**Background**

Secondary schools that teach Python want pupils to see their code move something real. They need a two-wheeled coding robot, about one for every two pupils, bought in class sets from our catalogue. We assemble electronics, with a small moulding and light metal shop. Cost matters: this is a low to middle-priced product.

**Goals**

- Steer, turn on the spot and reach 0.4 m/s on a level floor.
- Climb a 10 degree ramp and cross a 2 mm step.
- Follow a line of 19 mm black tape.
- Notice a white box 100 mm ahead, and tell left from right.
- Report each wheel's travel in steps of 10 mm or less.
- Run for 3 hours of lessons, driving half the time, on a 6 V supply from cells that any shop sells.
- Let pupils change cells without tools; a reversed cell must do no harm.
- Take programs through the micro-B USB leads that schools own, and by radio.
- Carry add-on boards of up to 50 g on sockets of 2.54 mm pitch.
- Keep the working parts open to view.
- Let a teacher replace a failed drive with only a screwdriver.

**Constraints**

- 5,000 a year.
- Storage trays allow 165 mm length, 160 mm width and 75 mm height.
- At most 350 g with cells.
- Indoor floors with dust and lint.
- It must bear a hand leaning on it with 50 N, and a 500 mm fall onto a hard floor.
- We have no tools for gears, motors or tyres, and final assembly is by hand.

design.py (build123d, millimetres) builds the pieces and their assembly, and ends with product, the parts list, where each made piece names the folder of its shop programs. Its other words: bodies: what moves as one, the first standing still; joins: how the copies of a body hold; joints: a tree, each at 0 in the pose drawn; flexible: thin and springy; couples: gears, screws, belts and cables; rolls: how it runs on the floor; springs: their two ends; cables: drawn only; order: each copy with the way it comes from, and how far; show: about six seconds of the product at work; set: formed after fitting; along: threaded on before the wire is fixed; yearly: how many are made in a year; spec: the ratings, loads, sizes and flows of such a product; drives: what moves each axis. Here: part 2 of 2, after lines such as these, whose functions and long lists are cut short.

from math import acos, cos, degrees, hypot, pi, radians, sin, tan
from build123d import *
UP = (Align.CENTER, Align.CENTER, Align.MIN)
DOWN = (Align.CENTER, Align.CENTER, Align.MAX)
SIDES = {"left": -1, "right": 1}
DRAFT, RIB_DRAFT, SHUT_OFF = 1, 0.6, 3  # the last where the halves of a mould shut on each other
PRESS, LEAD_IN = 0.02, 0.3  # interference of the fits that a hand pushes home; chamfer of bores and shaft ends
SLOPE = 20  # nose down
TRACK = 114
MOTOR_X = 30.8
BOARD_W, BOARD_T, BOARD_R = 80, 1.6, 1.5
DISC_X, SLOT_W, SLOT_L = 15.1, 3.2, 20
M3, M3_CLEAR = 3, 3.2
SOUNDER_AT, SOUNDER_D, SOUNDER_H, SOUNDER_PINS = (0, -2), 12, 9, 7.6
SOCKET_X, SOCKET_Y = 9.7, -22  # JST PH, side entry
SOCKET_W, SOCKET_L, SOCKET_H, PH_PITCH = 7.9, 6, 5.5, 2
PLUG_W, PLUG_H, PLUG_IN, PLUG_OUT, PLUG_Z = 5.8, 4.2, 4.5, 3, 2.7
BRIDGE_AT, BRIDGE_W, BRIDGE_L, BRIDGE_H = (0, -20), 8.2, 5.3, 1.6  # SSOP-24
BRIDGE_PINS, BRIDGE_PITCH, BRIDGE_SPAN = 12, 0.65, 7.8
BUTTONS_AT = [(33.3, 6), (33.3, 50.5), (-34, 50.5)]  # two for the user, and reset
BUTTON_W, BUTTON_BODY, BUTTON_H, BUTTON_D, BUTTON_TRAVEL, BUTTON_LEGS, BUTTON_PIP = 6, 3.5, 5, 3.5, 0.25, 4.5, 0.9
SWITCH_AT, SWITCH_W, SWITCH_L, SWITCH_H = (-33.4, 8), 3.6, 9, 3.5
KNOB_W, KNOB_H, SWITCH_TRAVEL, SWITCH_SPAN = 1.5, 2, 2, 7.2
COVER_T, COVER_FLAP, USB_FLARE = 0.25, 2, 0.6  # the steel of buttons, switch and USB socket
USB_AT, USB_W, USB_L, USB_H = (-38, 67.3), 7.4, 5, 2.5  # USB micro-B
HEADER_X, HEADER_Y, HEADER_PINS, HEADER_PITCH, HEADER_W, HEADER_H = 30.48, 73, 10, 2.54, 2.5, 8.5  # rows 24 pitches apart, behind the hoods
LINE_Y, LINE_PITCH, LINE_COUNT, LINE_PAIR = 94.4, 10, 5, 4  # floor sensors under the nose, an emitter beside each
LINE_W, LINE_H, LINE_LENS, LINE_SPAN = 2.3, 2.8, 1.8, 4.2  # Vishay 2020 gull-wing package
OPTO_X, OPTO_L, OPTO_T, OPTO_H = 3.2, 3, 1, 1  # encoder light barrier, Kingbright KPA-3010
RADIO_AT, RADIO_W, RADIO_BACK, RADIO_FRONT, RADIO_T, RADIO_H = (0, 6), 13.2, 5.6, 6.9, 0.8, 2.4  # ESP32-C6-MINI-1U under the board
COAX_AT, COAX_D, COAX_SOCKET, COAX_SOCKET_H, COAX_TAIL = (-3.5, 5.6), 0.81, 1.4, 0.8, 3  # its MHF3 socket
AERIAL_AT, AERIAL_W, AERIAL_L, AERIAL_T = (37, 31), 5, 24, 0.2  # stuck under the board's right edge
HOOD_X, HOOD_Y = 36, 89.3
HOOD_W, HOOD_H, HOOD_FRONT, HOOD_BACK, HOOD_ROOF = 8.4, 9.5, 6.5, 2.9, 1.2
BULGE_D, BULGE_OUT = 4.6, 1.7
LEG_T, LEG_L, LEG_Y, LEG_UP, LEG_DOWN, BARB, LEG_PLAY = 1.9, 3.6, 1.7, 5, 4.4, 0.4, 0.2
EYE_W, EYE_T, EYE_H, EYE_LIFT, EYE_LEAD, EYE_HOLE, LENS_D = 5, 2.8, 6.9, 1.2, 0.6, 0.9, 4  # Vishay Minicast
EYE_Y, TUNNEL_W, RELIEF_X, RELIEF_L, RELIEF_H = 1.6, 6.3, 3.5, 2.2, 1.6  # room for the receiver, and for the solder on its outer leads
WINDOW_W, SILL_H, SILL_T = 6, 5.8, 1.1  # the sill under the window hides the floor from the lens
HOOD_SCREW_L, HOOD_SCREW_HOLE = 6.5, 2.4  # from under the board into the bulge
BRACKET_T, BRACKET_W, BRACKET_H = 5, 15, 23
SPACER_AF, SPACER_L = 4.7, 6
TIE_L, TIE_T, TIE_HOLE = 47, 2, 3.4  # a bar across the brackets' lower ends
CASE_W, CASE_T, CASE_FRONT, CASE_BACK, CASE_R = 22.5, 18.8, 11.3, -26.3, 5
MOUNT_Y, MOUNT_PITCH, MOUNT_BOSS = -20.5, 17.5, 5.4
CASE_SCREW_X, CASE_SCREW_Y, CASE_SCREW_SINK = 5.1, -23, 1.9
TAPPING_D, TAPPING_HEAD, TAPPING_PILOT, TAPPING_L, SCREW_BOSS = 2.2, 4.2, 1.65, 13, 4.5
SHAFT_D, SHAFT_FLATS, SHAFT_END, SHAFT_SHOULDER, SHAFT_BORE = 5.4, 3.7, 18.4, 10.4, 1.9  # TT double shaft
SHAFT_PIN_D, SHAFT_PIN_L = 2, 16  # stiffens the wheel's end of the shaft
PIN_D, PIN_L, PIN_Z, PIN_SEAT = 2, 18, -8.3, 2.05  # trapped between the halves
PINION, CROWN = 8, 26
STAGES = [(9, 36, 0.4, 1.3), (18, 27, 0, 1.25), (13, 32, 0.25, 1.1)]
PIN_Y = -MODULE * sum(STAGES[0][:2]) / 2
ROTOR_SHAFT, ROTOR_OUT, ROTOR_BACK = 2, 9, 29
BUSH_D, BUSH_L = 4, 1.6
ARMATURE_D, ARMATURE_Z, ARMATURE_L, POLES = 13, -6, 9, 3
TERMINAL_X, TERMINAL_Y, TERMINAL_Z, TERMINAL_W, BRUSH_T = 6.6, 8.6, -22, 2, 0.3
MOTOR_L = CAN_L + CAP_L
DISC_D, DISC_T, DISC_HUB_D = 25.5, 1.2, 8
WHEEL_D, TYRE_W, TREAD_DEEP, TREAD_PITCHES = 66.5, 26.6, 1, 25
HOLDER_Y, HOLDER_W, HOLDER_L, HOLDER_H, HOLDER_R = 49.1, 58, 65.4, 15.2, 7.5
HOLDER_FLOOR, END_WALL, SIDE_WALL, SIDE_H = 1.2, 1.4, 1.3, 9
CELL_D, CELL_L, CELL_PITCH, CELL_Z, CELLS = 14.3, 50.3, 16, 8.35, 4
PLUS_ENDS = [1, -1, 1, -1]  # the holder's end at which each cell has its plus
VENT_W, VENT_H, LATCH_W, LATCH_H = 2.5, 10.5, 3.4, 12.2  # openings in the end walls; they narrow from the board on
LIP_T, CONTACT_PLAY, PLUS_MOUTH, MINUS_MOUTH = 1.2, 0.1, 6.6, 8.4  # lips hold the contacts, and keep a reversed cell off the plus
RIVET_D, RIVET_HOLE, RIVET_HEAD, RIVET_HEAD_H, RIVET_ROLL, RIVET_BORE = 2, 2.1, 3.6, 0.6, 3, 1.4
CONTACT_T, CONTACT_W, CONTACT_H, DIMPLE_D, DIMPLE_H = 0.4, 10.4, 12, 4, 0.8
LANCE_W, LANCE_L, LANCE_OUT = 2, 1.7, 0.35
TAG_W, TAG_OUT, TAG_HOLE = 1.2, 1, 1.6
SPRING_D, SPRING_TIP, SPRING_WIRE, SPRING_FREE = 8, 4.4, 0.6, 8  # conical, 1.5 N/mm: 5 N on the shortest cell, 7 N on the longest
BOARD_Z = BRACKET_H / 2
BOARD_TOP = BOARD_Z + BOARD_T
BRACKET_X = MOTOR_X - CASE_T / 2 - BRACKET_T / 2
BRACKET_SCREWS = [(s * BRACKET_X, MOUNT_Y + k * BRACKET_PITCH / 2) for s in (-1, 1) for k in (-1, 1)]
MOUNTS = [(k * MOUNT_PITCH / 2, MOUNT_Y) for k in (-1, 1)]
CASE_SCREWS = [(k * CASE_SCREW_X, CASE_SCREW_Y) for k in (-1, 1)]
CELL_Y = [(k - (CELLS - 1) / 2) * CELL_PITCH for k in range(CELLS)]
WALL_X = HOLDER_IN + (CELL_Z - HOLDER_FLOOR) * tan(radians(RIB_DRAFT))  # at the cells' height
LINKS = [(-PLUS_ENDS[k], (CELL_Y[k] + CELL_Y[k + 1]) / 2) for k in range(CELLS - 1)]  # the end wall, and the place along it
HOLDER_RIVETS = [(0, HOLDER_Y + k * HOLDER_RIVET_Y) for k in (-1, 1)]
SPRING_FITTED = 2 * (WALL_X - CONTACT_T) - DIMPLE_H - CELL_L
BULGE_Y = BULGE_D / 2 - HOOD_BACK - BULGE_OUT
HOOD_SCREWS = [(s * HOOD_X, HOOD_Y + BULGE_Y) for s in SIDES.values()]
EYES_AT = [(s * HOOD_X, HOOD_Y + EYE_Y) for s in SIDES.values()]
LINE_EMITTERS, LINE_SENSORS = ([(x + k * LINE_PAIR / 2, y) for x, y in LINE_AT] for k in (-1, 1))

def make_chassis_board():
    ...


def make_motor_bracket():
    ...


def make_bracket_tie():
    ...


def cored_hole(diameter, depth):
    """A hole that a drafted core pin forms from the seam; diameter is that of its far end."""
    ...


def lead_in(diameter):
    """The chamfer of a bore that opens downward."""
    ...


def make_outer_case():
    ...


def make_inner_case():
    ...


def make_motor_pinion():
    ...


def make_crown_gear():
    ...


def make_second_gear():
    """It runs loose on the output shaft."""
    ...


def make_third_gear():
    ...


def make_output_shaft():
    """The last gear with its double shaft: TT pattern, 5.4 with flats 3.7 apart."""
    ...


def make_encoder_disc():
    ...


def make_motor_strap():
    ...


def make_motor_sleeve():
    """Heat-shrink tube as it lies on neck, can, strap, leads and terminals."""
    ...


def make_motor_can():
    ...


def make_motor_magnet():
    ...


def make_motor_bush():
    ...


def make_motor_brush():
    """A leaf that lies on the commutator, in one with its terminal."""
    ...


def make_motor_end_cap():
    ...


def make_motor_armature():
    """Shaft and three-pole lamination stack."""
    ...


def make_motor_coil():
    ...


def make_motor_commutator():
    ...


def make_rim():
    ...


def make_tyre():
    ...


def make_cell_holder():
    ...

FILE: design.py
def contact_plate():
    """One cell's plate, with its back on z = 0 and its dimple on the cell's axis."""
    with BuildPart(mode=Mode.PRIVATE) as plate:
        with BuildSketch():
            with Locations((0, HOLDER_FLOOR - CELL_Z)):
                RectangleRounded(CONTACT_W, CONTACT_H, 1, align=(Align.CENTER, Align.MIN))
        extrude(amount=CONTACT_T)
        with Locations((0, 0, CONTACT_T)):
            Cone(DIMPLE_D / 2, DIMPLE_D / 2 - DIMPLE_H, DIMPLE_H, align=UP)
        Cone(DIMPLE_D / 2 - CONTACT_T / 2, DIMPLE_D / 2 - DIMPLE_H - CONTACT_T / 2, DIMPLE_H, align=UP, mode=Mode.SUBTRACT)
    return plate.part


def make_link_contact():
    """Two plates and a bridge over the pier between them. A lance on the back of each clicks into its window."""
    top, latch = HOLDER_FLOOR + CONTACT_H - CELL_Z, LATCH_H - CONTACT_PLAY - CELL_Z
    with BuildPart() as link:
        with GridLocations(CELL_PITCH, 0, 2, 1):
            add(contact_plate())
        with Locations((0, top)):
            Box(CELL_PITCH - DIMPLE_D, top + CELL_Z - SIDE_H - 2 * CONTACT_PLAY, CONTACT_T, align=(Align.CENTER, Align.MAX, Align.MIN))
        with BuildSketch(Plane.YZ.offset(-CELL_PITCH / 2), Plane.YZ.offset(CELL_PITCH / 2)):
            Polygon((latch, 0), (latch - LANCE_L, 0), (latch, -LANCE_OUT), align=None)
        extrude(amount=LANCE_W / 2, both=True)
    return link.part


def make_tag_contact():
    with BuildPart() as tag:
        add(contact_plate())
        with Locations((0, -DIMPLE_D)):
            Box(TAG_W, CELL_Z + BOARD_T + TAG_OUT - DIMPLE_D, CONTACT_T, align=(Align.CENTER, Align.MAX, Align.MIN))
    return tag.part


def make_cell_spring():
    with BuildPart() as spring:
        Cone(SPRING_D / 2, SPRING_TIP / 2, SPRING_FITTED, align=UP)
        Cone(SPRING_D / 2 - SPRING_WIRE, SPRING_TIP / 2 - SPRING_WIRE, SPRING_FITTED, align=UP, mode=Mode.SUBTRACT)
    return spring.part


# ---------------------------------------------------------------- sensor hoods

def hood_tunnel():
    """The room in the right hood that the receiver stands in, with a relief over the solder of its outer leads."""
    back = EYE_Y - EYE_T / 2 - 2 * LEG_PLAY
    with BuildPart(mode=Mode.PRIVATE) as room:
        with BuildSketch():
            with Locations((0, back)):
                Rectangle(TUNNEL_W, HOOD_FRONT - SILL_T - back, align=(Align.CENTER, Align.MIN))
        extrude(amount=HOOD_H - HOOD_ROOF, taper=RIB_DRAFT)
        with BuildSketch():
            with Locations((RELIEF_X, EYE_Y)):
                Rectangle(HOOD_W, RELIEF_L, align=(Align.MAX, Align.CENTER))
        extrude(amount=RELIEF_H, taper=DRAFT)
    return room.part


def make_right_hood():
    """It drops over its receiver, moves in until its leg hooks round the board's edge, and one screw holds it there."""
    edge, hook = BOARD_W / 2 - HOOD_X, -BOARD_T - LEG_PLAY
    with BuildPart() as hood:
        with BuildSketch() as plan:
            with Locations((0, (HOOD_FRONT - HOOD_BACK) / 2)):
                Rectangle(HOOD_W, HOOD_FRONT + HOOD_BACK)
            fillet(plan.vertices().group_by(Axis.Y)[0], 0.8)
            with Locations((0, BULGE_Y)):
                Circle(BULGE_D / 2)
        extrude(amount=HOOD_H, taper=RIB_DRAFT)
        with BuildSketch(Plane.XZ.offset(-LEG_Y)):
            Polygon((edge - 0.6, 0), (edge + LEG_PLAY, 0), (edge + LEG_PLAY, hook), (edge - BARB, hook), (edge - BARB, hook - 1.2), (edge + 0.5, -LEG_DOWN),
                    (edge + LEG_T - 0.1, -LEG_DOWN), (edge + LEG_T, 0), (edge + LEG_T - 0.1, LEG_UP - 1), (edge - 0.6, LEG_UP + 0.6), align=None)
        extrude(amount=LEG_L / 2, both=True)
        add(hood_tunnel(), mode=Mode.SUBTRACT)
        with Locations((0, HOOD_FRONT, SILL_H)):  # the window that the receiver looks through
            Box(WINDOW_W, 3 * SILL_T, HOOD_H - HOOD_ROOF - SILL_H, align=UP, mode=Mode.SUBTRACT)
        with Locations((0, BULGE_Y)):
            add(cored_hole(TAPPING_PILOT, HOOD_SCREW_L), mode=Mode.SUBTRACT)
            add(lead_in(TAPPING_PILOT + 0.2), mode=Mode.SUBTRACT)
    return hood.part


def make_left_hood():
    with BuildPart() as hood:
        add(mirror(make_right_hood(), Plane.YZ, mode=Mode.PRIVATE))
    return hood.part


# ---------------------------------------------------------------- bought parts

def pan_screw(diameter, length, head, high, point):
    with BuildPart() as screw:
        with BuildSketch(Plane.XZ):
            with BuildLine():
                shank = Polyline((0, high), (0, -length), (diameter / 2 - point[0], -length), (diameter / 2, point[1] - length), (diameter / 2, 0), (head / 2, 0), (head / 2, 0.45 * high))
                TangentArc(shank @ 0, shank @ 1, tangent=(1, 0))
            make_face()
        revolve(axis=Axis.Z)
        with BuildSketch(Plane.XY.offset(high)):  # cross recess
            Rectangle(0.55 * head, 0.14 * head)
            Rectangle(0.14 * head, 0.55 * head)
        extrude(amount=-0.6 * high, taper=8, mode=Mode.SUBTRACT)
    return screw.part


def make_m3_screw(length):
    return pan_screw(M3, length, 5.6, 2.4, (0.35, 0.35))


def make_tapping_screw(length):
    return pan_screw(TAPPING_D, length, TAPPING_HEAD, 1.8, (0.9, 1.8))


def make_gear_pin():
    with BuildPart() as pin:
        Cylinder(PIN_D / 2, PIN_L, align=UP)
        chamfer(pin.edges().filter_by(GeomType.CIRCLE), 0.2)
    return pin.part


def make_shaft_pin():
    with BuildPart() as pin:
        Cylinder(SHAFT_PIN_D / 2, SHAFT_PIN_L, align=UP)
        chamfer(pin.edges().filter_by(GeomType.CIRCLE), 0.2)
    return pin.part


def make_spacer_nut():
    with BuildPart() as spacer:
        with BuildSketch():
            RegularPolygon(SPACER_AF / 2, 6, major_radius=False, rotation=30)
        extrude(amount=SPACER_L)
        with BuildSketch(Plane.XZ) as turned:
            Rectangle(SPACER_AF * 0.6, SPACER_L, align=Align.MIN)
            chamfer(turned.vertices().group_by(Axis.X)[-1], 0.45)
        revolve(axis=Axis.Z, mode=Mode.INTERSECT)
        Hole(M3 / 2)
    return spacer.part


def make_holder_rivet():
    """Semi-tubular rivet as set: the head on z = 0, the rolled end under the grip."""
    grip = HOLDER_FLOOR + BOARD_T
    with BuildPart() as rivet:
        with BuildSketch(Plane.XZ) as section:
            Polygon((0, RIVET_HEAD_H), (0, 0.5 - grip), (RIVET_BORE / 2, 0.2 - grip), (RIVET_BORE / 2, -grip - 0.4), (RIVET_ROLL / 2, -grip - 0.4), (RIVET_ROLL / 2, -grip),
                    (RIVET_D / 2, -grip), (RIVET_D / 2, 0), (RIVET_HEAD / 2, 0), (RIVET_HEAD / 2, RIVET_HEAD_H / 2), (RIVET_D / 2, RIVET_HEAD_H), align=None)
            fillet(section.vertices().group_by(Axis.Y)[0], 0.3)
        revolve(axis=Axis.Z)
    return rivet.part


def make_cell():
    with BuildPart() as cell:
        Cylinder(CELL_D / 2, CELL_L - 1.2, align=UP)
        fillet(cell.edges().filter_by(GeomType.CIRCLE), 0.45)
        Cylinder(2.55, CELL_L, align=UP)
    return cell.part


def make_sounder():
    with BuildPart() as sounder:
        Cylinder(SOUNDER_D / 2, SOUNDER_H, align=UP)
        fillet(sounder.faces().sort_by(Axis.Z)[-1].edges(), 0.3)
        with Locations((0, 0, SOUNDER_H)):
            Hole(1.1, 2)
        with GridLocations(SOUNDER_PINS, 0, 2, 1):
            Cylinder(0.3, BOARD_T + TAG_OUT, align=DOWN)
    return sounder.part


def make_bridge_chip():
    heel, toe, knee, thick = BRIDGE_SPAN / 2 - 0.7, BRIDGE_SPAN / 2, BRIDGE_H / 2, 0.15
    with BuildPart() as chip:
        with BuildSketch(Plane.YZ):  # a gull-wing lead
            Polygon((0, knee), (heel - 0.2, knee), (heel, 0), (toe, 0), (toe, thick), (heel + 0.1, thick), (heel - 0.1, knee + thick), (0, knee + thick), align=None)
            mirror(about=Plane.YZ)
        leads = extrude(amount=0.15, both=True, mode=Mode.PRIVATE)
        with Locations((0, 0, 0.1)):
            Box(BRIDGE_W, BRIDGE_L, BRIDGE_H - 0.1, align=UP)
        chamfer(chip.faces().sort_by(Axis.Z)[-1].edges(), 0.2)
        with GridLocations(BRIDGE_PITCH, 0, BRIDGE_PINS, 1):
            add(leads)
    return chip.part


def make_motor_socket():
    """JST S2B-PH-SM4-TB, its mouth toward -y."""
    mouth = -SOCKET_L / 2
    with BuildPart() as socket:
        Box(SOCKET_W, SOCKET_L, SOCKET_H, align=UP)
        with Locations((0, mouth, PLUG_Z)):
            Box(PLUG_W + 0.1, 2 * PLUG_IN, PLUG_H + 0.1, mode=Mode.SUBTRACT)
        with Locations((0, mouth, SOCKET_H)), GridLocations(4.4, 0, 2, 1):
            Box(0.4, 2 * PLUG_IN, 1.4, mode=Mode.SUBTRACT)  # the latch springs between these slits
        with Locations((0, 0, PLUG_Z)), GridLocations(SOCKET_W, 0, 2, 1):
            Box(0.8, SOCKET_L - 2, 3, mode=Mode.SUBTRACT)
        with Locations((0, 0, PLUG_Z)), GridLocations(PH_PITCH, 0, 2, 1):
            Box(0.5, PLUG_IN, 0.5)
        with Locations((0, -mouth + 1.2, 0)), GridLocations(PH_PITCH, 0, 2, 1):
            Box(0.5, 2.6, 0.5, align=UP)  # solder tails
    return socket.part


def make_motor_plug():
    """JST PHR-2, in the socket's frame."""
    mouth = -SOCKET_L / 2
    with BuildPart() as plug:
        with Locations((0, mouth + (PLUG_IN - PLUG_OUT) / 2, PLUG_Z)):
            Box(PLUG_W, PLUG_IN + PLUG_OUT, PLUG_H)
        with Locations((0, mouth - PLUG_OUT + 0.5, PLUG_Z)):
            Box(PLUG_W + 1, 1, PLUG_H - 1.4)  # finger grip
        with Locations((0, mouth - PLUG_OUT / 2, PLUG_Z + PLUG_H / 2)):
            Box(0.9, PLUG_OUT - 0.4, 0.6, align=UP)  # key
        with Locations((0, mouth - PLUG_OUT, PLUG_Z)), GridLocations(PH_PITCH, 0, 2, 1):
            Box(1.5, 4, 2.2, mode=Mode.SUBTRACT)
        with Locations((0, 0, PLUG_Z)), GridLocations(PH_PITCH, 0, 2, 1):
            Box(0.5 - PRESS, PLUG_IN + 0.4, 0.5 - PRESS, mode=Mode.SUBTRACT)  # the contacts grip the pins
    return plug.part


def make_button_cover():
    with BuildPart() as cover:
        with BuildSketch(Plane.XY.offset(BUTTON_BODY)):
            RectangleRounded(BUTTON_W, BUTTON_W, 0.3)
            Circle(BUTTON_D / 2 + 0.1, mode=Mode.SUBTRACT)
            with GridLocations(BUTTON_LEGS, BUTTON_LEGS, 2, 2):
                Circle(BUTTON_PIP / 2, mode=Mode.SUBTRACT)
        extrude(amount=-COVER_T)
    return cover.part


def make_button_body():
    with BuildPart() as body:
        Box(BUTTON_W, BUTTON_W, BUTTON_BODY - COVER_T, align=UP)
        with GridLocations(BUTTON_LEGS, BUTTON_LEGS, 2, 2):
            Cylinder(BUTTON_PIP / 2, BUTTON_BODY + 0.4, align=UP)  # staked over the cover
        with Locations((0, 0, BUTTON_BODY)):
            Hole(BUTTON_D / 2 + 0.1, 0.8 + BUTTON_TRAVEL)
        with GridLocations(BUTTON_LEGS, BUTTON_W + 0.4, 2, 2):
            Box(0.7, 0.4, 1.5, align=UP)
        with GridLocations(BUTTON_LEGS, BUTTON_W + 1.5, 2, 2):
            Box(0.7, 1.5, 0.3, align=UP)
    return body.part


def make_button_plunger():
    with BuildPart() as plunger:
        with Locations((0, 0, BUTTON_H)):
            Cylinder(BUTTON_D / 2, BUTTON_H - BUTTON_BODY + 0.8, align=DOWN)
        fillet(plunger.faces().sort_by(Axis.Z)[-1].edges(), 0.3)
    return plunger.part


def make_switch_cover():
    """A strip over the top, with a flap down each end."""
    with BuildPart() as cover:
        with Locations((0, 0, SWITCH_H)):
            Box(SWITCH_W, SWITCH_L, COVER_FLAP, align=DOWN)
            Box(KNOB_W + 0.1, KNOB_W + SWITCH_TRAVEL, COVER_FLAP, align=DOWN, mode=Mode.SUBTRACT)
        Box(SWITCH_W, SWITCH_L - 2 * COVER_T, SWITCH_H - COVER_T, align=UP, mode=Mode.SUBTRACT)
        fillet(cover.edges().filter_by(Axis.X).group_by(Axis.Z)[-1].filter_by(lambda e: abs(e.center().Y) > SWITCH_L / 2 - COVER_T), 1.5 * COVER_T)
    return cover.part


def make_switch_body():
    with BuildPart() as body:
        Box(SWITCH_W, SWITCH_L, SWITCH_H - COVER_FLAP, align=UP)
        Box(SWITCH_W, SWITCH_L - 2 * COVER_T, SWITCH_H - COVER_T, align=UP)
        with Locations((0, 0, SWITCH_H)):
            Box(KNOB_W + 0.1, KNOB_W + SWITCH_TRAVEL, 1.5, align=DOWN, mode=Mode.SUBTRACT)
        with GridLocations(0, 2.5, 1, 3):
            Box(SWITCH_SPAN, 0.6, 0.3, align=UP)
    return body.part


def make_switch_knob():
    with BuildPart() as knob:
        with Locations((0, -SWITCH_TRAVEL / 2, SWITCH_H + KNOB_H)):
            Box(KNOB_W, KNOB_W, KNOB_H + 1.5, align=DOWN)
    return knob.part


def make_usb_socket():
    """USB micro-B, its mouth toward -x."""
    mouth = -USB_L / 2 - 0.5
    with BuildPart() as socket:
        with BuildSketch(Plane.YZ.offset(mouth)) as shell:
            Rectangle(USB_W, USB_H, align=(Align.CENTER, Align.MIN))
            chamfer(shell.vertices().group_by(Axis.Y)[0], 0.9)
            fillet(shell.vertices().group_by(Axis.Y)[-1], 0.5)
        extrude(amount=USB_L)
        with BuildSketch(Plane.YZ.offset(mouth)):
            offset(shell.sketch_local, -COVER_T)
            with Locations((0, USB_H - 0.9)):
                Rectangle(5, 0.6, mode=Mode.SUBTRACT)  # tongue
        extrude(amount=3.5, mode=Mode.SUBTRACT)
        for at, turn, wide in (((0, USB_H), 0, 6), ((0, 0), 180, 5), ((-USB_W / 2, 0.6 * USB_H), 90, 1), ((USB_W / 2, 0.6 * USB_H), -90, 1)):
            with Locations(Pos(mouth, *at) * Rot(turn, 0, 0) * Pos(0.1, 0, -COVER_T) * Rot(0, 35, 0)):
                Box(USB_FLARE, wide, COVER_T, align=(Align.MAX, Align.CENTER, Align.MIN))  # flared lips
        with Locations((mouth + 2.4, 0, USB_H)), GridLocations(0, 4.4, 1, 2):
            Box(0.9, 0.7, COVER_T, align=DOWN, mode=Mode.SUBTRACT)  # for the plug's latches
        with Locations((mouth + 3.5, 0, 0)):
            Box(1.2, USB_W + 1.6, COVER_T, align=UP)  # solder tabs
    return socket.part


def make_expansion_socket():
    with BuildPart() as strip:
        Box(HEADER_W, HEADER_PINS * HEADER_PITCH, HEADER_H, align=UP)
        with GridLocations(0, HEADER_PITCH, 1, HEADER_PINS):
            Box(0.25, 0.6, BOARD_T + TAG_OUT, align=DOWN)
            with Locations((0, 0, HEADER_H)):
                Box(1, 1, 6.5, align=DOWN, mode=Mode.SUBTRACT)
    return strip.part


def make_proximity_receiver():
    with BuildPart() as eye:
        with Locations((0, 0, EYE_LIFT)):
            Box(EYE_W, EYE_T, EYE_H, align=UP)
        with Locations((0, EYE_T / 2, EYE_LIFT + EYE_H - LENS_D * 0.65)):
            Sphere(LENS_D / 2)
        with Locations((0, 0, EYE_LIFT + 0.2)), GridLocations(HEADER_PITCH, 0, 3, 1):
            Box(EYE_LEAD, 0.5, EYE_LIFT + 0.2 + BOARD_T + TAG_OUT, align=DOWN)
    return eye.part


def make_line_sensor():
    """Emitter and phototransistor have the same package, with a lens."""
    with BuildPart() as sensor:
        Box(LINE_W, LINE_W, LINE_H / 2, align=UP)
        Box(0.5, LINE_SPAN, 0.2, align=UP)
        Cylinder(LINE_LENS / 2, LINE_H - LINE_LENS / 2, align=UP)
        with Locations((0, 0, LINE_H - LINE_LENS / 2)):
            Sphere(LINE_LENS / 2)
    return sensor.part


def make_radio_module():
    with BuildPart() as module:
        with Locations((0, (RADIO_FRONT - RADIO_BACK) / 2)):
            Box(RADIO_W, RADIO_FRONT + RADIO_BACK, RADIO_T, align=UP)
        with Locations((0, 0.6 - RADIO_BACK)):
            Box(RADIO_W - 1.2, 9, RADIO_H, align=(Align.CENTER, Align.MIN, Align.MIN))  # screen
        with Locations((*COAX_AT, RADIO_T)):
            Cylinder(COAX_SOCKET / 2, COAX_SOCKET_H, align=UP)
    return module.part


def make_aerial_plug():
    """MHF3, its lead toward -x."""
    with BuildPart() as plug:
        Cylinder(COAX_SOCKET / 2 + 0.3, COAX_SOCKET_H + COAX_D, align=UP)
        with Locations((0, 0, COAX_SOCKET_H + COAX_D)):
            Box(COAX_TAIL, COAX_D + 0.4, COAX_D + 0.4, align=(Align.MAX, Align.CENTER, Align.MAX))
        Cylinder((COAX_SOCKET - PRESS) / 2, COAX_SOCKET_H, align=UP, mode=Mode.SUBTRACT)
    return plug.part


def make_aerial():
    with BuildPart() as aerial:
        with BuildSketch():
            RectangleRounded(AERIAL_W, AERIAL_L, 0.5)
        extrude(amount=AERIAL_T)
        Box(2, 1.6, AERIAL_T + COAX_D, align=UP)  # the lead is soldered on here
    return aerial.part


def make_side_looker():
    """Half of the encoder's light barrier; it looks toward +x."""
    with BuildPart() as opto:
        Cylinder(OPTO_T, OPTO_H, align=UP)
        split(bisect_by=Plane.YZ)
        Box(OPTO_T, OPTO_L, OPTO_H, align=(Align.MAX, Align.CENTER, Align.MIN))
    return opto.part


# ---------------------------------------------------------------- places

CHASSIS = Pos(0, 0, WHEEL_D / 2) * Rot(-SLOPE, 0, 0)
FLIP = Rot(0, 180, 0)
TOP = CHASSIS * Pos(0, 0, BOARD_TOP)
UNDER = CHASSIS * Pos(0, 0, BOARD_Z)
HOLDER = UNDER * Pos(0, HOLDER_Y) * FLIP
DRIVES = [CHASSIS * Pos(s * MOTOR_X, 0, 0) * Rot(0, 90 * s, 0) for s in SIDES.values()]
MOTORS = [drive * Pos(0, CASE_BACK, 0) * Rot(-90, 0, 0) for drive in DRIVES]
WHEELS = [drive * Pos(0, 0, TRACK / 2 - MOTOR_X) for drive in DRIVES]
SOCKETS = [TOP * Pos(s * SOCKET_X, SOCKET_Y) for s in SIDES.values()]
RADIO = UNDER * Pos(*RADIO_AT) * FLIP
COAX, AERIAL = RADIO * Pos(*COAX_AT, RADIO_T), UNDER * Pos(*AERIAL_AT) * FLIP


def on_end_wall(end, y, off=0, lean=RIB_DRAFT):
    """On the inside of one of the holder's end walls, at the cells' height, z toward the cells."""
    return HOLDER * Location(Plane((end * (WALL_X - off), y, CELL_Z), (0, -end, 0), (-end, 0, tan(radians(lean)))))


def point(place, *xyz):
    return [round(v, 3) for v in (place * Pos(*xyz)).position]


def way(place, *xyz):
    return [round(v, 5) for v in ((place * Pos(*xyz)).position - place.position).normalized()]


if __name__ == "__main__":
    outer_case, inner_case, pinion, crown_gear = make_outer_case(), make_inner_case(), make_motor_pinion(), make_crown_gear()
    second_gear, third_gear, output_shaft, gear_pin, shaft_pin = make_second_gear(), make_third_gear(), make_output_shaft(), make_gear_pin(), make_shaft_pin()
    can, magnet, bush, brush, end_cap = make_motor_can(), make_motor_magnet(), make_motor_bush(), make_motor_brush(), make_motor_end_cap()
    armature, coil, commutator = make_motor_armature(), make_motor_coil(), make_motor_commutator()
    strap, sleeve, disc, rim, tyre = make_motor_strap(), make_motor_sleeve(), make_encoder_disc(), make_rim(), make_tyre()
    bracket, bracket_screw, motor_screw, case_screw, spacer = make_motor_bracket(), make_m3_screw(6), make_m3_screw(30), make_tapping_screw(TAPPING_L), make_spacer_nut()
    link, tag, spring, cell, hood_screw = make_link_contact(), make_tag_contact(), make_cell_spring(), make_cell(), make_tapping_screw(HOOD_SCREW_L)
    holder_rivet, button_cover = make_holder_rivet(), make_button_cover()
    socket, plug, button, plunger = make_motor_socket(), make_motor_plug(), make_button_body(), make_button_plunger()
    header, receiver, line_sensor, side_looker = make_expansion_socket(), make_proximity_receiver(), make_line_sensor(), make_side_looker()
    assembly = Compound(children=[
        UNDER * make_chassis_board(),  # Chassis board-1
        *[CHASSIS * Pos(s * BRACKET_X, MOUNT_Y) * bracket for s in SIDES.values()],  # Motor bracket
        *[TOP * Pos(*at) * bracket_screw for at in BRACKET_SCREWS],  # Bracket screw
        CHASSIS * Pos(0, MOUNT_Y, -BRACKET_H / 2 - TIE_T) * make_bracket_tie(),  # Bracket tie-1
        *[CHASSIS * Pos(*at, -BRACKET_H / 2 - TIE_T) * FLIP * bracket_screw for at in BRACKET_SCREWS],  # Tie screw
        *[d * Pos(*at, CASE_T / 2) * motor_screw for d in DRIVES for at in MOUNTS],  # Motor screw
        *[d * Pos(*at, -CASE_T / 2 - BRACKET_T - SPACER_L) * spacer for d in DRIVES for at in MOUNTS],  # Spacer nut
        *[d * outer_case for d in DRIVES],  # Outer case
        *[d * FLIP * inner_case for d in DRIVES],  # Inner case
        *[d * Pos(*at, CASE_T / 2 - CASE_SCREW_SINK) * case_screw for d in DRIVES for at in CASE_SCREWS],  # Case screw
        *[d * Pos(0, PIN_Y, PIN_Z) * gear_pin for d in DRIVES],  # Gear pin
        *[m * Pos(0, 0, ROTOR_OUT) * FLIP * pinion for m in MOTORS],  # Motor pinion
        *[d * Pos(0, PIN_Y) * crown_gear for d in DRIVES],  # Crown gear
        *[d * second_gear for d in DRIVES],  # Second gear
        *[d * Pos(0, PIN_Y) * third_gear for d in DRIVES],  # Third gear
        *[d * output_shaft for d in DRIVES],  # Output shaft
        *[d * Pos(0, 0, SHAFT_END - SHAFT_PIN_L) * shaft_pin for d in DRIVES],  # Shaft pin
        *[m * can for m in MOTORS],  # Motor can
        *[m * Rot(0, 0, a) * magnet for m in MOTORS for a in (0, 180)],  # Motor magnet

        *[m * Pos(0, 0, z) * bush for m in MOTORS for z in (0, 1 - MOTOR_L - BUSH_L)],  # Motor bush
        *[m * end_cap for m in MOTORS],  # Motor end cap
        *[m * at * brush for m in MOTORS for at in (Pos(), Pos(0, 0, 2 * TERMINAL_Z) * FLIP)],  # Motor brush
        *[m * armature for m in MOTORS],  # Motor armature
        *[m * Rot(0, 0, 360 * k / POLES) * coil for m in MOTORS for k in range(POLES)],  # Motor coil
        *[m * commutator for m in MOTORS],  # Motor commutator
        *[m * strap for m in MOTORS],  # Motor strap
        *[m * sleeve for m in MOTORS],  # Motor sleeve
        *[d * Pos(0, 0, DISC_X - MOTOR_X - DISC_T / 2) * disc for d in DRIVES],  # Encoder disc
        *[w * Rot(0, 0, a) * rim for w, a in zip(WHEELS, (0, 180))],  # Rim
        *[w * tyre for w in WHEELS],  # Tyre
        HOLDER * make_cell_holder(),  # Cell holder-1
        *[on_end_wall(end, y) * link for end, y in LINKS],  # Link contact
        *[on_end_wall(1, CELL_Y[k]) * tag for k in (0, -1)],  # Tag contact
        *[on_end_wall(-end, y, CONTACT_T) * spring for end, y in zip(PLUS_ENDS, CELL_Y)],  # Cell spring
        *[on_end_wall(-end, y, CONTACT_T + SPRING_FITTED, lean=0) * cell for end, y in zip(PLUS_ENDS, CELL_Y)],  # Cell
        *[UNDER * Pos(*at, -HOLDER_FLOOR) * FLIP * holder_rivet for at in HOLDER_RIVETS],  # Holder rivet
        TOP * Pos(-HOOD_X, HOOD_Y) * make_left_hood(),  # Left hood-1
        TOP * Pos(HOOD_X, HOOD_Y) * make_right_hood(),  # Right hood-1
        *[UNDER * Pos(*at) * FLIP * hood_screw for at in HOOD_SCREWS],  # Hood screw
        *[TOP * Pos(*at) * receiver for at in EYES_AT],  # Proximity receiver
        *[TOP * Pos(s * HEADER_X, HEADER_Y) * header for s in SIDES.values()],  # Expansion socket
        TOP * Pos(*SOUNDER_AT) * make_sounder(),  # Sounder-1
        TOP * Pos(*BRIDGE_AT) * make_bridge_chip(),  # Bridge chip-1
        *[at * socket for at in SOCKETS],  # Motor socket
        *[at * plug for at in SOCKETS],  # Motor plug
        *[TOP * Pos(*at) * button for at in BUTTONS_AT],  # Button body
        *[TOP * Pos(*at) * button_cover for at in BUTTONS_AT],  # Button cover
        *[TOP * Pos(*at) * plunger for at in BUTTONS_AT],  # Button plunger
        TOP * Pos(*SWITCH_AT) * make_switch_body(),  # Power switch-1
        TOP * Pos(*SWITCH_AT) * make_switch_cover(),  # Switch cover-1
        TOP * Pos(*SWITCH_AT) * make_switch_knob(),  # Switch knob-1
        TOP * Pos(*USB_AT) * make_usb_socket(),  # USB socket-1
        *[UNDER * Pos(*at) * FLIP * line_sensor for at in LINE_SENSORS],  # Line sensor
        *[UNDER * Pos(*at) * FLIP * line_sensor for at in LINE_EMITTERS],  # Line emitter
        RADIO * make_radio_module(),  # Radio module-1
        COAX * make_aerial_plug(),  # Aerial plug-1
        AERIAL * make_aerial(),  # Aerial-1
        *[UNDER * Pos(s * (DISC_X + OPTO_X), 0) * FLIP * Rot(0, 0, 90 - 90 * s) * side_looker for s in SIDES.values()],  # Encoder emitter
        *[UNDER * Pos(s * (DISC_X - OPTO_X), 0) * FLIP * Rot(0, 0, 90 + 90 * s) * side_looker for s in SIDES.values()],  # Encoder detector
    ])


# ---------------------------------------------------------------- product

LEAD_D = 1.3  # 26 AWG
LEAD_LOOPS = {  # (side, pole): colour, the terminal that it reaches, and its loop between the motors in the chassis frame
    ("left", -1): ("red", -1, [(-9.8, -33.6, 13.8), (-6.2, -39.6, 11.4), (1.1, -42.2, 8.2), (6.2, -37.7, 4.7), (3, -32.1, 2), (-6.3, -31.4, 1.2), (-14.5, -30.1, -0.8)]),
    ("left", 1): ("black", 1, [(-7.6, -35.3, 14.1), (-4.1, -39.6, 9.9), (1.6, -44.1, 4.6), (3.9, -41.1, 0), (0.2, -34.3, -1.7), (-7.5, -32.9, -0.6), (-14.7, -31.4, 1.1)]),
    ("right", -1): ("red", -1, [(5.6, -33.4, 15.2), (-2.8, -34.1, 13.5), (-8.8, -37.1, 9.8), (-9.4, -37.5, 4.6), (-5.1, -36, 0.7), (3, -35.4, 0), (9.9, -28.9, -0.3), (14.6, -29, 0.9)]),
    ("right", 1): ("black", 1, [(6.6, -34.6, 14), (-1.6, -36.1, 12.7), (-6.9, -36.4, 8.9), (-7.5, -34, 4.8), (-3.2, -29.7, 2.4), (6.1, -31, 1.9), (14.5, -30.6, -1)]),
}
LEAD_IN_SLEEVE = [(0.8, 11.5, -8.5), (2.4, 10.3, -14), (5.3, 9.1, -18.5), (TERMINAL_X, TERMINAL_Y - 0.4, TERMINAL_Z)]
AERIAL_LEAD = [(13, 13.8, 10.4), (20, 14.6, 10.8), (27.5, 15, 10.9), (31.5, 19.5, 10.9), (31.6, 26.5, 10.9)]  # round the encoder disc and the holder


def cable(diameter, colour, route):
    steps = [(Vector(b) - Vector(a)).normalized() for a, b in zip(route, route[1:])]
    headings = [steps[0], steps[0], *[(a + b).normalized() for a, b in zip(steps[1:], steps[2:])], steps[-1]]
    return {"d": diameter, "finish": f"{colour} plastic", "through": [["chassis", at, list(heading)] for at, heading in zip(route, headings)]}


def lead(side, pole):
    """From the plug's contact, in a loop across the gap, under the sleeve to the motor's terminal."""
    colour, terminal, loop = LEAD_LOOPS[side, pole]
    n = list(SIDES).index(side)
    plug = [point(SOCKETS[n], pole * PH_PITCH / 2, -SOCKET_L / 2 - PLUG_OUT + out, PLUG_Z) for out in (2, -0.5)]
    return cable(LEAD_D, colour, plug + [point(CHASSIS, *at) for at in loop] + [point(MOTORS[n], terminal * x, y, z) for x, y, z in LEAD_IN_SLEEVE])


def aerial_lead():
    plug = [point(COAX, -COAX_TAIL - out, 0, COAX_SOCKET_H + COAX_D / 2 - 0.2) for out in (0, 1)]
    feed = [point(AERIAL, out, 0, AERIAL_T + COAX_D / 2) for out in (1.6, 0)]
    return cable(COAX_D, "black", plug + [point(CHASSIS, *at) for at in AERIAL_LEAD] + feed)


def copies(name, n, each=1):
    """The copies of a piece that belong to the nth drive."""
    return [f"{name}-{(n - 1) * each + k + 1}" for k in range(each)]


def motor_parts(n):
    fixed = [f"Motor can-{n}", f"Motor end cap-{n}", *copies("Motor magnet", n, 2), *copies("Motor bush", n, 2), *copies("Motor brush", n, 2)]
    return fixed, [f"Motor armature-{n}", f"Motor commutator-{n}", *copies("Motor coil", n, POLES)]


def drive_steps(side, n):
    drive, motor = DRIVES[n - 1], MOTORS[n - 1]
    out, inward, back = way(drive, 0, 0, 1), way(drive, 0, 0, -1), way(motor, 0, 0, -1)
    gearbox = [*[f"{name}-{n}" for name in GEARBOX], *copies("Case screw", n, 2)]
    return {"group": f"{side} drive", "steps": [
        {"put": [*gearbox, *sum(motor_parts(n), [])]},
        {"put": [f"Shaft pin-{n}"], "from": out, "travel": 20},
        {"put": [f"Motor sleeve-{n}"], "from": back, "travel": 25},  # once the leads are soldered on; it slides on wide, then shrinks
        {"put": [f"Motor bracket-{n}"], "from": inward, "travel": 15},
        {"put": copies("Motor screw", n, 2), "from": out, "travel": 35},
        {"put": copies("Spacer nut", n, 2), "from": inward, "travel": 10},
        {"put": [f"Encoder disc-{n}"], "from": inward, "travel": 15}]}


def numbered(name, count):
    return [f"{name}-{k + 1}" for k in range(count)]


ABOVE, BELOW, AHEAD, BEHIND = way(CHASSIS, 0, 0, 1), way(CHASSIS, 0, 0, -1), way(CHASSIS, 0, 1, 0), way(CHASSIS, 0, -1, 0)
NUMBERS = list(enumerate(SIDES, 1))
MOTOR = "yellow TT gear motor with double shaft, gearbox 48 to 1, brushed DC motor 130, 6 V, 200 rpm, 0.08 N m and 1 A stalled"
GEARBOX = ["Inner case", "Outer case", "Gear pin", "Motor pinion", "Crown gear", "Second gear", "Third gear", "Output shaft", "Motor strap"]
WHEEL = "robot wheel 66.5 x 26.6 for TT gear motors, five spokes, with rubber tyre"
CONTACTS = f"slide-in contact set for AA cells, nickel-plated steel {CONTACT_T}, conical springs of {SPRING_WIRE} wire, {SPRING_FREE} long when free"
BUTTON = "tactile switch PTS645, 6 x 6, 5 high, gull-wing, 1.6 N"
SWITCH = "slide switch DPDT, 9 x 3.6, gull-wing, 2 mm travel, 0.3 A"
YELLOW, CASE_YELLOW = "#d9b50a plastic", "#dcd23c plastic"
ON_TOP = ["Sounder-1", "Bridge chip-1", "USB socket-1", *numbered("Motor socket", 2), *numbered("Expansion socket", 2), *numbered("Proximity receiver", 2)]
BENEATH = [*numbered("Line sensor", LINE_COUNT), *numbered("Line emitter", LINE_COUNT), *numbered("Encoder emitter", 2), *numbered("Encoder detector", 2), "Radio module-1"]
SPRUNG = [*numbered("Link contact", CELLS - 1), "Tag contact-2"]  # the contact that carries each cell's spring

product = {
    "name": "Two-wheeled coding robot",
    "yearly": 5000,
    "pieces": {
        "Chassis board": {"folder": "chassis_board", "material": "FR4", "finish": "#0d6b45 plastic"},
        "Motor bracket": {"folder": "motor_bracket", "material": "aluminium 6061-T6", "finish": "aluminium"},
        "Bracket tie": {"folder": "bracket_tie", "material": "aluminium 6061-T6", "finish": "aluminium"},
        "Encoder disc": {"folder": "encoder_disc", "material": "ABS", "finish": "black plastic"},
        "Cell holder": {"folder": "cell_holder", "material": "ABS", "finish": "black plastic"},
        "Left hood": {"folder": "left_hood", "material": "ABS", "finish": "black plastic"},
        "Right hood": {"folder": "right_hood", "material": "ABS", "finish": "black plastic"},
        # The M3 screws are bought with a nylon locking patch (DIN 267-28), which their names leave out
        "Bracket screw": {"bought": "ISO7045 M3x6"},
        "Tie screw": {"bought": "ISO7045 M3x6"},
        "Motor screw": {"bought": "ISO7045 M3x30"},
        "Hood screw": {"bought": "TAPPING 2.2x6.5"},
        "Shaft pin": {"bought": "hardened steel dowel pin 2 x 16, ISO 8734", "material": "steel", "finish": "steel", "grams": 0.39},
        "Spacer nut": {"bought": "hexagon standoff M3 x 6, female-female, 4.7 across flats, brass", "material": "brass", "finish": "brass", "grams": 0.6,
                       "threads": [{"male": False, "d": M3, "pitch": 0.5, "from": [0, 0, 0], "to": [0, 0, SPACER_L]}]},
        "Holder rivet": {"bought": "semi-tubular rivet 2 x 4, nickel-plated brass, grips 2.8", "material": "brass", "finish": "nickel", "grams": 0.12, "set": True},
        "Cell": {"bought": "CELL AA", "finish": "#24262b paint", "grams": 23},
        "Link contact": {"bought": CONTACTS, "material": "steel", "finish": "nickel", "grams": 0.88},
        "Tag contact": {"bought": CONTACTS, "material": "steel", "finish": "nickel", "grams": 0.42},
        "Cell spring": {"bought": CONTACTS, "material": "spring steel", "finish": "nickel", "grams": 0.23},
        "Rim": {"bought": WHEEL, "material": "ABS", "finish": YELLOW, "grams": 11},
        "Tyre": {"bought": WHEEL, "material": "rubber NR", "finish": "black rubber", "grams": 19},
        "Outer case": {"bought": MOTOR, "material": "ABS", "finish": CASE_YELLOW, "grams": 3.2},
        "Inner case": {"bought": MOTOR, "material": "ABS", "finish": CASE_YELLOW, "grams": 3.5},
        "Case screw": {"bought": MOTOR, "material": "steel", "finish": "zinc steel", "grams": 0.4},
        "Gear pin": {"bought": MOTOR, "material": "steel", "finish": "steel", "grams": 0.44},
        "Motor pinion": {"bought": MOTOR, "material": "acetal (POM)", "finish": "white plastic", "grams": 0.07},
        "Crown gear": {"bought": MOTOR, "material": "PA6", "finish": "white plastic", "grams": 0.35},
        "Second gear": {"bought": MOTOR, "material": "acetal (POM)", "finish": "white plastic", "grams": 1},
        "Third gear": {"bought": MOTOR, "material": "PA6", "finish": "white plastic", "grams": 0.42},
        "Output shaft": {"bought": MOTOR, "material": "acetal (POM)", "finish": "white plastic", "grams": 1.6},
        "Motor strap": {"bought": MOTOR, "material": "soft PVC", "finish": "clear", "grams": 0.7, "flexible": True},  # stretched over the hooks, so it pulls the motor home
        "Motor can": {"bought": MOTOR, "material": "steel", "finish": "zinc steel", "grams": 5.6},
        "Motor magnet": {"bought": MOTOR, "material": "ferrite", "finish": "dark grey plastic", "grams": 2},
        "Motor bush": {"bought": MOTOR, "material": "sintered bronze", "finish": "bronze", "grams": 0.1},
        "Motor end cap": {"bought": MOTOR, "material": "PA6", "finish": "black plastic", "grams": 0.8},
        "Motor brush": {"bought": MOTOR, "material": "phosphor bronze", "finish": "copper", "grams": 0.07},
        "Motor armature": {"bought": MOTOR, "material": "steel", "finish": "steel", "grams": 4.8},
        "Motor coil": {"bought": MOTOR, "material": "copper", "finish": "copper", "grams": 0.7},
        "Motor commutator": {"bought": MOTOR, "material": "copper", "finish": "copper", "grams": 0.15},
        "Motor sleeve": {"bought": "heat-shrink tube 25.4 / 12.7, polyolefin, 20 long", "material": "polyolefin", "finish": "#1d2026 rubber", "grams": 0.9, "flexible": True},
        "Proximity receiver": {"bought": "infrared proximity receiver TSSP58038, 38 kHz, 3.3 V", "material": "epoxy", "finish": "black plastic", "grams": 0.25},
        "Line sensor": {"bought": "phototransistor VEMT2020X01, lens of 30 degrees, daylight filter", "material": "epoxy", "finish": "black plastic", "grams": 0.02},
        "Line emitter": {"bought": "infrared LED VSMB2020X01, lens of 24 degrees, 940 nm, 100 mA", "material": "epoxy", "finish": "clear", "grams": 0.02},
        "Radio module": {"bought": "wireless module ESP32-C6-MINI-1U, 3.3 V, with an MHF3 socket", "material": "FR4", "finish": "zinc steel", "grams": 0.7},
        "Aerial": {"bought": "self-adhesive foil aerial 24 x 5, 2.4 GHz, on a coaxial lead 0.81", "material": "polyimide", "finish": "black plastic", "grams": 0.15},
        "Aerial plug": {"bought": "MHF3 coaxial plug for 0.81 lead", "material": "phosphor bronze", "finish": "brass", "grams": 0.03},
        "Encoder emitter": {"bought": "side-looking infrared LED KPA-3010F3C, 3 x 2 x 1, 940 nm, 20 mA", "material": "epoxy", "finish": "clear", "grams": 0.01},
        "Encoder detector": {"bought": "side-looking phototransistor KPA-3010P3C, 3 x 2 x 1, 940 nm", "material": "epoxy", "finish": "black plastic", "grams": 0.01},
        "Expansion socket": {"bought": "pin header, female 1x10, 2.54 mm pitch, 8.5 mm high", "material": "PBT-GF30", "finish": "black plastic", "grams": 0.8},
        "Sounder": {"bought": "magnetic sounder 12 x 9, 3 V, 42 ohm", "material": "PBT-GF30", "finish": "black plastic", "grams": 1.8},
        "Bridge chip": {"bought": "dual H-bridge chip TB6612FNG, SSOP-24, 15 V, 1.2 A lasting, 3.2 A peak", "material": "epoxy", "finish": "black plastic", "grams": 0.14},
        "Motor socket": {"bought": "JST PH socket S2B-PH-SM4-TB, 2 poles, 2 A", "material": "PA6", "finish": "#ecebe0 plastic", "grams": 0.3},
        "Motor plug": {"bought": "JST PH plug PHR-2 with crimp contacts, 2 A", "material": "PA6", "finish": "white plastic", "grams": 0.2},
        "Button body": {"bought": BUTTON, "material": "PA6", "finish": "black plastic", "grams": 0.25},
        "Button cover": {"bought": BUTTON, "material": "stainless steel", "finish": "stainless steel", "grams": 0.04},
        "Button plunger": {"bought": BUTTON, "material": "acetal (POM)", "finish": "black plastic", "grams": 0.03},
        "Power switch": {"bought": SWITCH, "material": "PA6", "finish": "black plastic", "grams": 0.3},
        "Switch cover": {"bought": SWITCH, "material": "steel", "finish": "nickel", "grams": 0.07},
        "Switch knob": {"bought": SWITCH, "material": "acetal (POM)", "finish": "black plastic", "grams": 0.02},
        "USB socket": {"bought": "USB micro-B socket, surface mount", "material": "stainless steel", "finish": "stainless steel", "grams": 0.25},
    },
    "bodies": {
        "chassis": ["Chassis board-1"],
        **{f"{side} {body}": members for n, side in NUMBERS for body, members in {
            "wheel": [f"Output shaft-{n}", f"Shaft pin-{n}", f"Rim-{n}", f"Tyre-{n}", f"Encoder disc-{n}"],
            "third gear": [f"Third gear-{n}"], "second gear": [f"Second gear-{n}"], "crown gear": [f"Crown gear-{n}"],
            "rotor": [*motor_parts(n)[1], f"Motor pinion-{n}"]}.items()},
        **{f"button {k}": [f"Button plunger-{k}"] for k in (1, 2, 3)},
        "knob": ["Switch knob-1"],
    },
    "joins": [
        *[[f"{a}-{n}", f"{b}-{n}", how] for n, _ in NUMBERS for a, b, how in (
            ("Motor sleeve", "Outer case", "crimp"), ("Motor sleeve", "Inner case", "crimp"),  # it is shrunk on with hot air
            ("Shaft pin", "Output shaft", "press"),  # in its reamed bore
            ("Encoder disc", "Output shaft", "press"), ("Rim", "Output shaft", "press"),  # pushed on by hand; the flats carry the torque
            ("Motor plug", "Motor socket", "press"))],  # held by its sprung contacts and the housing's friction lock
        *[[part, "Chassis board-1", "solder"] for part in (*ON_TOP, *BENEATH, *numbered("Button body", 3), "Power switch-1", *numbered("Tag contact", 2))],
        *[[rivet, part, "stake"] for rivet in numbered("Holder rivet", 2) for part in ("Chassis board-1", "Cell holder-1")],
        *[[part, "Cell holder-1", "snap"] for part in (*numbered("Link contact", CELLS - 1), *numbered("Cell", CELLS))],
        ["Aerial plug-1", "Radio module-1", "press"], ["Aerial-1", "Chassis board-1", "glue"],
    ],
    "joints": [
        *[{"name": f"{side} {body}", "type": "hinge", "on": "chassis", "moves": f"{side} {body}", "at": point(DRIVES[n - 1], 0, y, 0), "axis": [-1, 0, 0]}
          for n, side in NUMBERS for body, y in (("wheel", 0), ("third gear", PIN_Y), ("second gear", 0), ("crown gear", PIN_Y))],
        *[{"name": f"{side} rotor", "type": "hinge", "on": "chassis", "moves": f"{side} rotor", "at": point(MOTORS[n - 1], 0, 0, 0), "axis": AHEAD} for n, side in NUMBERS],
        *[{"name": f"button {k}", "type": "slide", "on": "chassis", "moves": f"button {k}", "at": point(TOP, *at, BUTTON_H), "axis": BELOW, "range": [0, BUTTON_TRAVEL]}
          for k, at in enumerate(BUTTONS_AT, 1)],
        {"name": "power", "type": "slide", "on": "chassis", "moves": "knob", "at": point(TOP, *SWITCH_AT, SWITCH_H), "axis": AHEAD, "range": [0, SWITCH_TRAVEL]},
    ],
    "couples": [
        {"follows": f"{side} {follower}", "drive": f"{side} {driver}", "ratio": ratio, "between": [f"{a}-{n}", f"{b}-{n}"]}
        for n, side in NUMBERS for follower, driver, ratio, a, b in (
            ("third gear", "wheel", -STAGES[2][1] / STAGES[2][0], "Third gear", "Output shaft"),
            ("second gear", "third gear", -STAGES[1][1] / STAGES[1][0], "Second gear", "Third gear"),
            ("crown gear", "second gear", -STAGES[0][1] / STAGES[0][0], "Crown gear", "Second gear"),
            ("rotor", "crown gear", SIDES[side] * CROWN / PINION, "Motor pinion", "Crown gear"))
    ],
    "drives": [{"joint": f"{side} wheel", "by": [f"Motor can-{n}", f"Motor armature-{n}"], "rated": 0.02, "peak": 0.08, "speed": 1200, "brake": False} for n, side in NUMBERS],
    "rolls": {"along": [0, 1, 0], "wheels": [[f"{side} wheel", f"Tyre-{n}"] for n, side in NUMBERS]},
    "springs": [{"copy": f"Cell spring-{k + 1}", "from": ["chassis", point(on_end_wall(-end, y, CONTACT_T), 0, 0, 0)],
                 "to": ["chassis", point(on_end_wall(-end, y, CONTACT_T), 0, 0, SPRING_FITTED)]} for k, (end, y) in enumerate(zip(PLUS_ENDS, CELL_Y))],
    # Rails
    #   VM, 6 V: four AA cells, tag contacts, resettable fuse F3 (2 A), reverse guard Q1, and Q2, which the slide switch turns on.
    #     It gives 1.6 A with both motors stalled, and 2.5 A at most, for some milliseconds, when both reverse on new cells.
    #   VBUS, 5 V, 0.3 A: the USB socket through the slide switch's other throw; it feeds the logic only. TVS array U10 guards it and both data lines.
    #   +3V3, 0.5 A: step-down converter U5 (3 to 17 V in), from VM or VBUS through a Schottky diode each.
    # Motors: bridge U4 (TB6612, 1.2 A lasting, 3.2 A peak), a resettable fuse each (F1, F2: hold 0.35 A, trip 0.7 A), J1 and J2 (2 A), and a red and a black lead each.
    #   The bridge brakes by shorting the motor. Comparator U6 puts it to sleep while VM is under 3.9 V, so U5 keeps 3.5 V.
    # Encoders, line sensors, proximity receivers, accelerometer, radio, buttons and sounder are soldered to the board, on +3V3, and reach controller U1 by tracks.
    #   A coaxial lead joins the radio to its aerial.
    # Stop: the slide switch cuts VM; reset lets the bridge's standby pin fall.
    "cables": [*[lead(side, pole) for side, pole in LEAD_LOOPS], aerial_lead()],
    "order": [
        *[drive_steps(side, n) for n, side in NUMBERS],
        {"group": "holder", "steps": [
            {"put": ["Cell holder-1"]},
            {"put": ["Tag contact-1"], "from": BELOW, "travel": 25},
            *[{"put": [contact, f"Cell spring-{k}"], "from": BELOW, "travel": 25} for k, contact in enumerate(SPRUNG, 1)]]},
        {"put": ["Chassis board-1"]},
        {"put": BENEATH, "from": BELOW, "travel": 10},
        *[{"put": [f"Button body-{k}", f"Button cover-{k}", f"Button plunger-{k}"], "from": ABOVE, "travel": 10} for k in (1, 2, 3)],
        {"put": ["Power switch-1", "Switch cover-1", "Switch knob-1"], "from": ABOVE, "travel": 10},
        {"put": ON_TOP, "from": ABOVE, "travel": 12},
        {"put": ["@holder"], "from": BELOW, "travel": 15},
        {"put": numbered("Holder rivet", 2), "from": BELOW, "travel": 22},
        {"put": ["Aerial-1", "Aerial plug-1"], "from": BELOW, "travel": 10},
        *[{"put": [f"{side.title()} hood-1"], "path": [[(BARB + 0.1) * s, 0, 0], [15 * v for v in ABOVE]]} for side, s in SIDES.items()],
        {"put": numbered("Hood screw", 2), "from": BELOW, "travel": 10},
        *[{"put": [f"@{side} drive"], "from": BELOW, "travel": 25} for side in SIDES],
        {"put": numbered("Bracket screw", 4), "from": ABOVE, "travel": 12},
        {"put": ["Bracket tie-1"], "from": BELOW, "travel": 20},
        {"put": numbered("Tie screw", 4), "from": BELOW, "travel": 12},
        {"put": numbered("Motor plug", 2), "from": BEHIND, "travel": 10},
        *[{"put": [f"Rim-{n}", f"Tyre-{n}"], "from": [SIDES[side], 0, 0], "travel": 20} for n, side in NUMBERS],
        {"put": numbered("Cell", CELLS), "from": BELOW, "travel": 20},
    ],
    "show": [{"move": {"power": SWITCH_TRAVEL}, "seconds": 0.4}, {"move": {"button 1": BUTTON_TRAVEL}, "seconds": 0.2}, {"move": {"button 1": 0}, "seconds": 0.2},
             {"light": True, "seconds": 0.4}, {"move": {"roll": 260}, "seconds": 2.2}, {"move": {"roll": -60}, "seconds": 2.2}, {"move": {"roll": 0}, "seconds": 0.7}],
    "spec": {"grams": 321, "volts": 6, "run_hours": 3, "size": [141, 150, 67]},
}
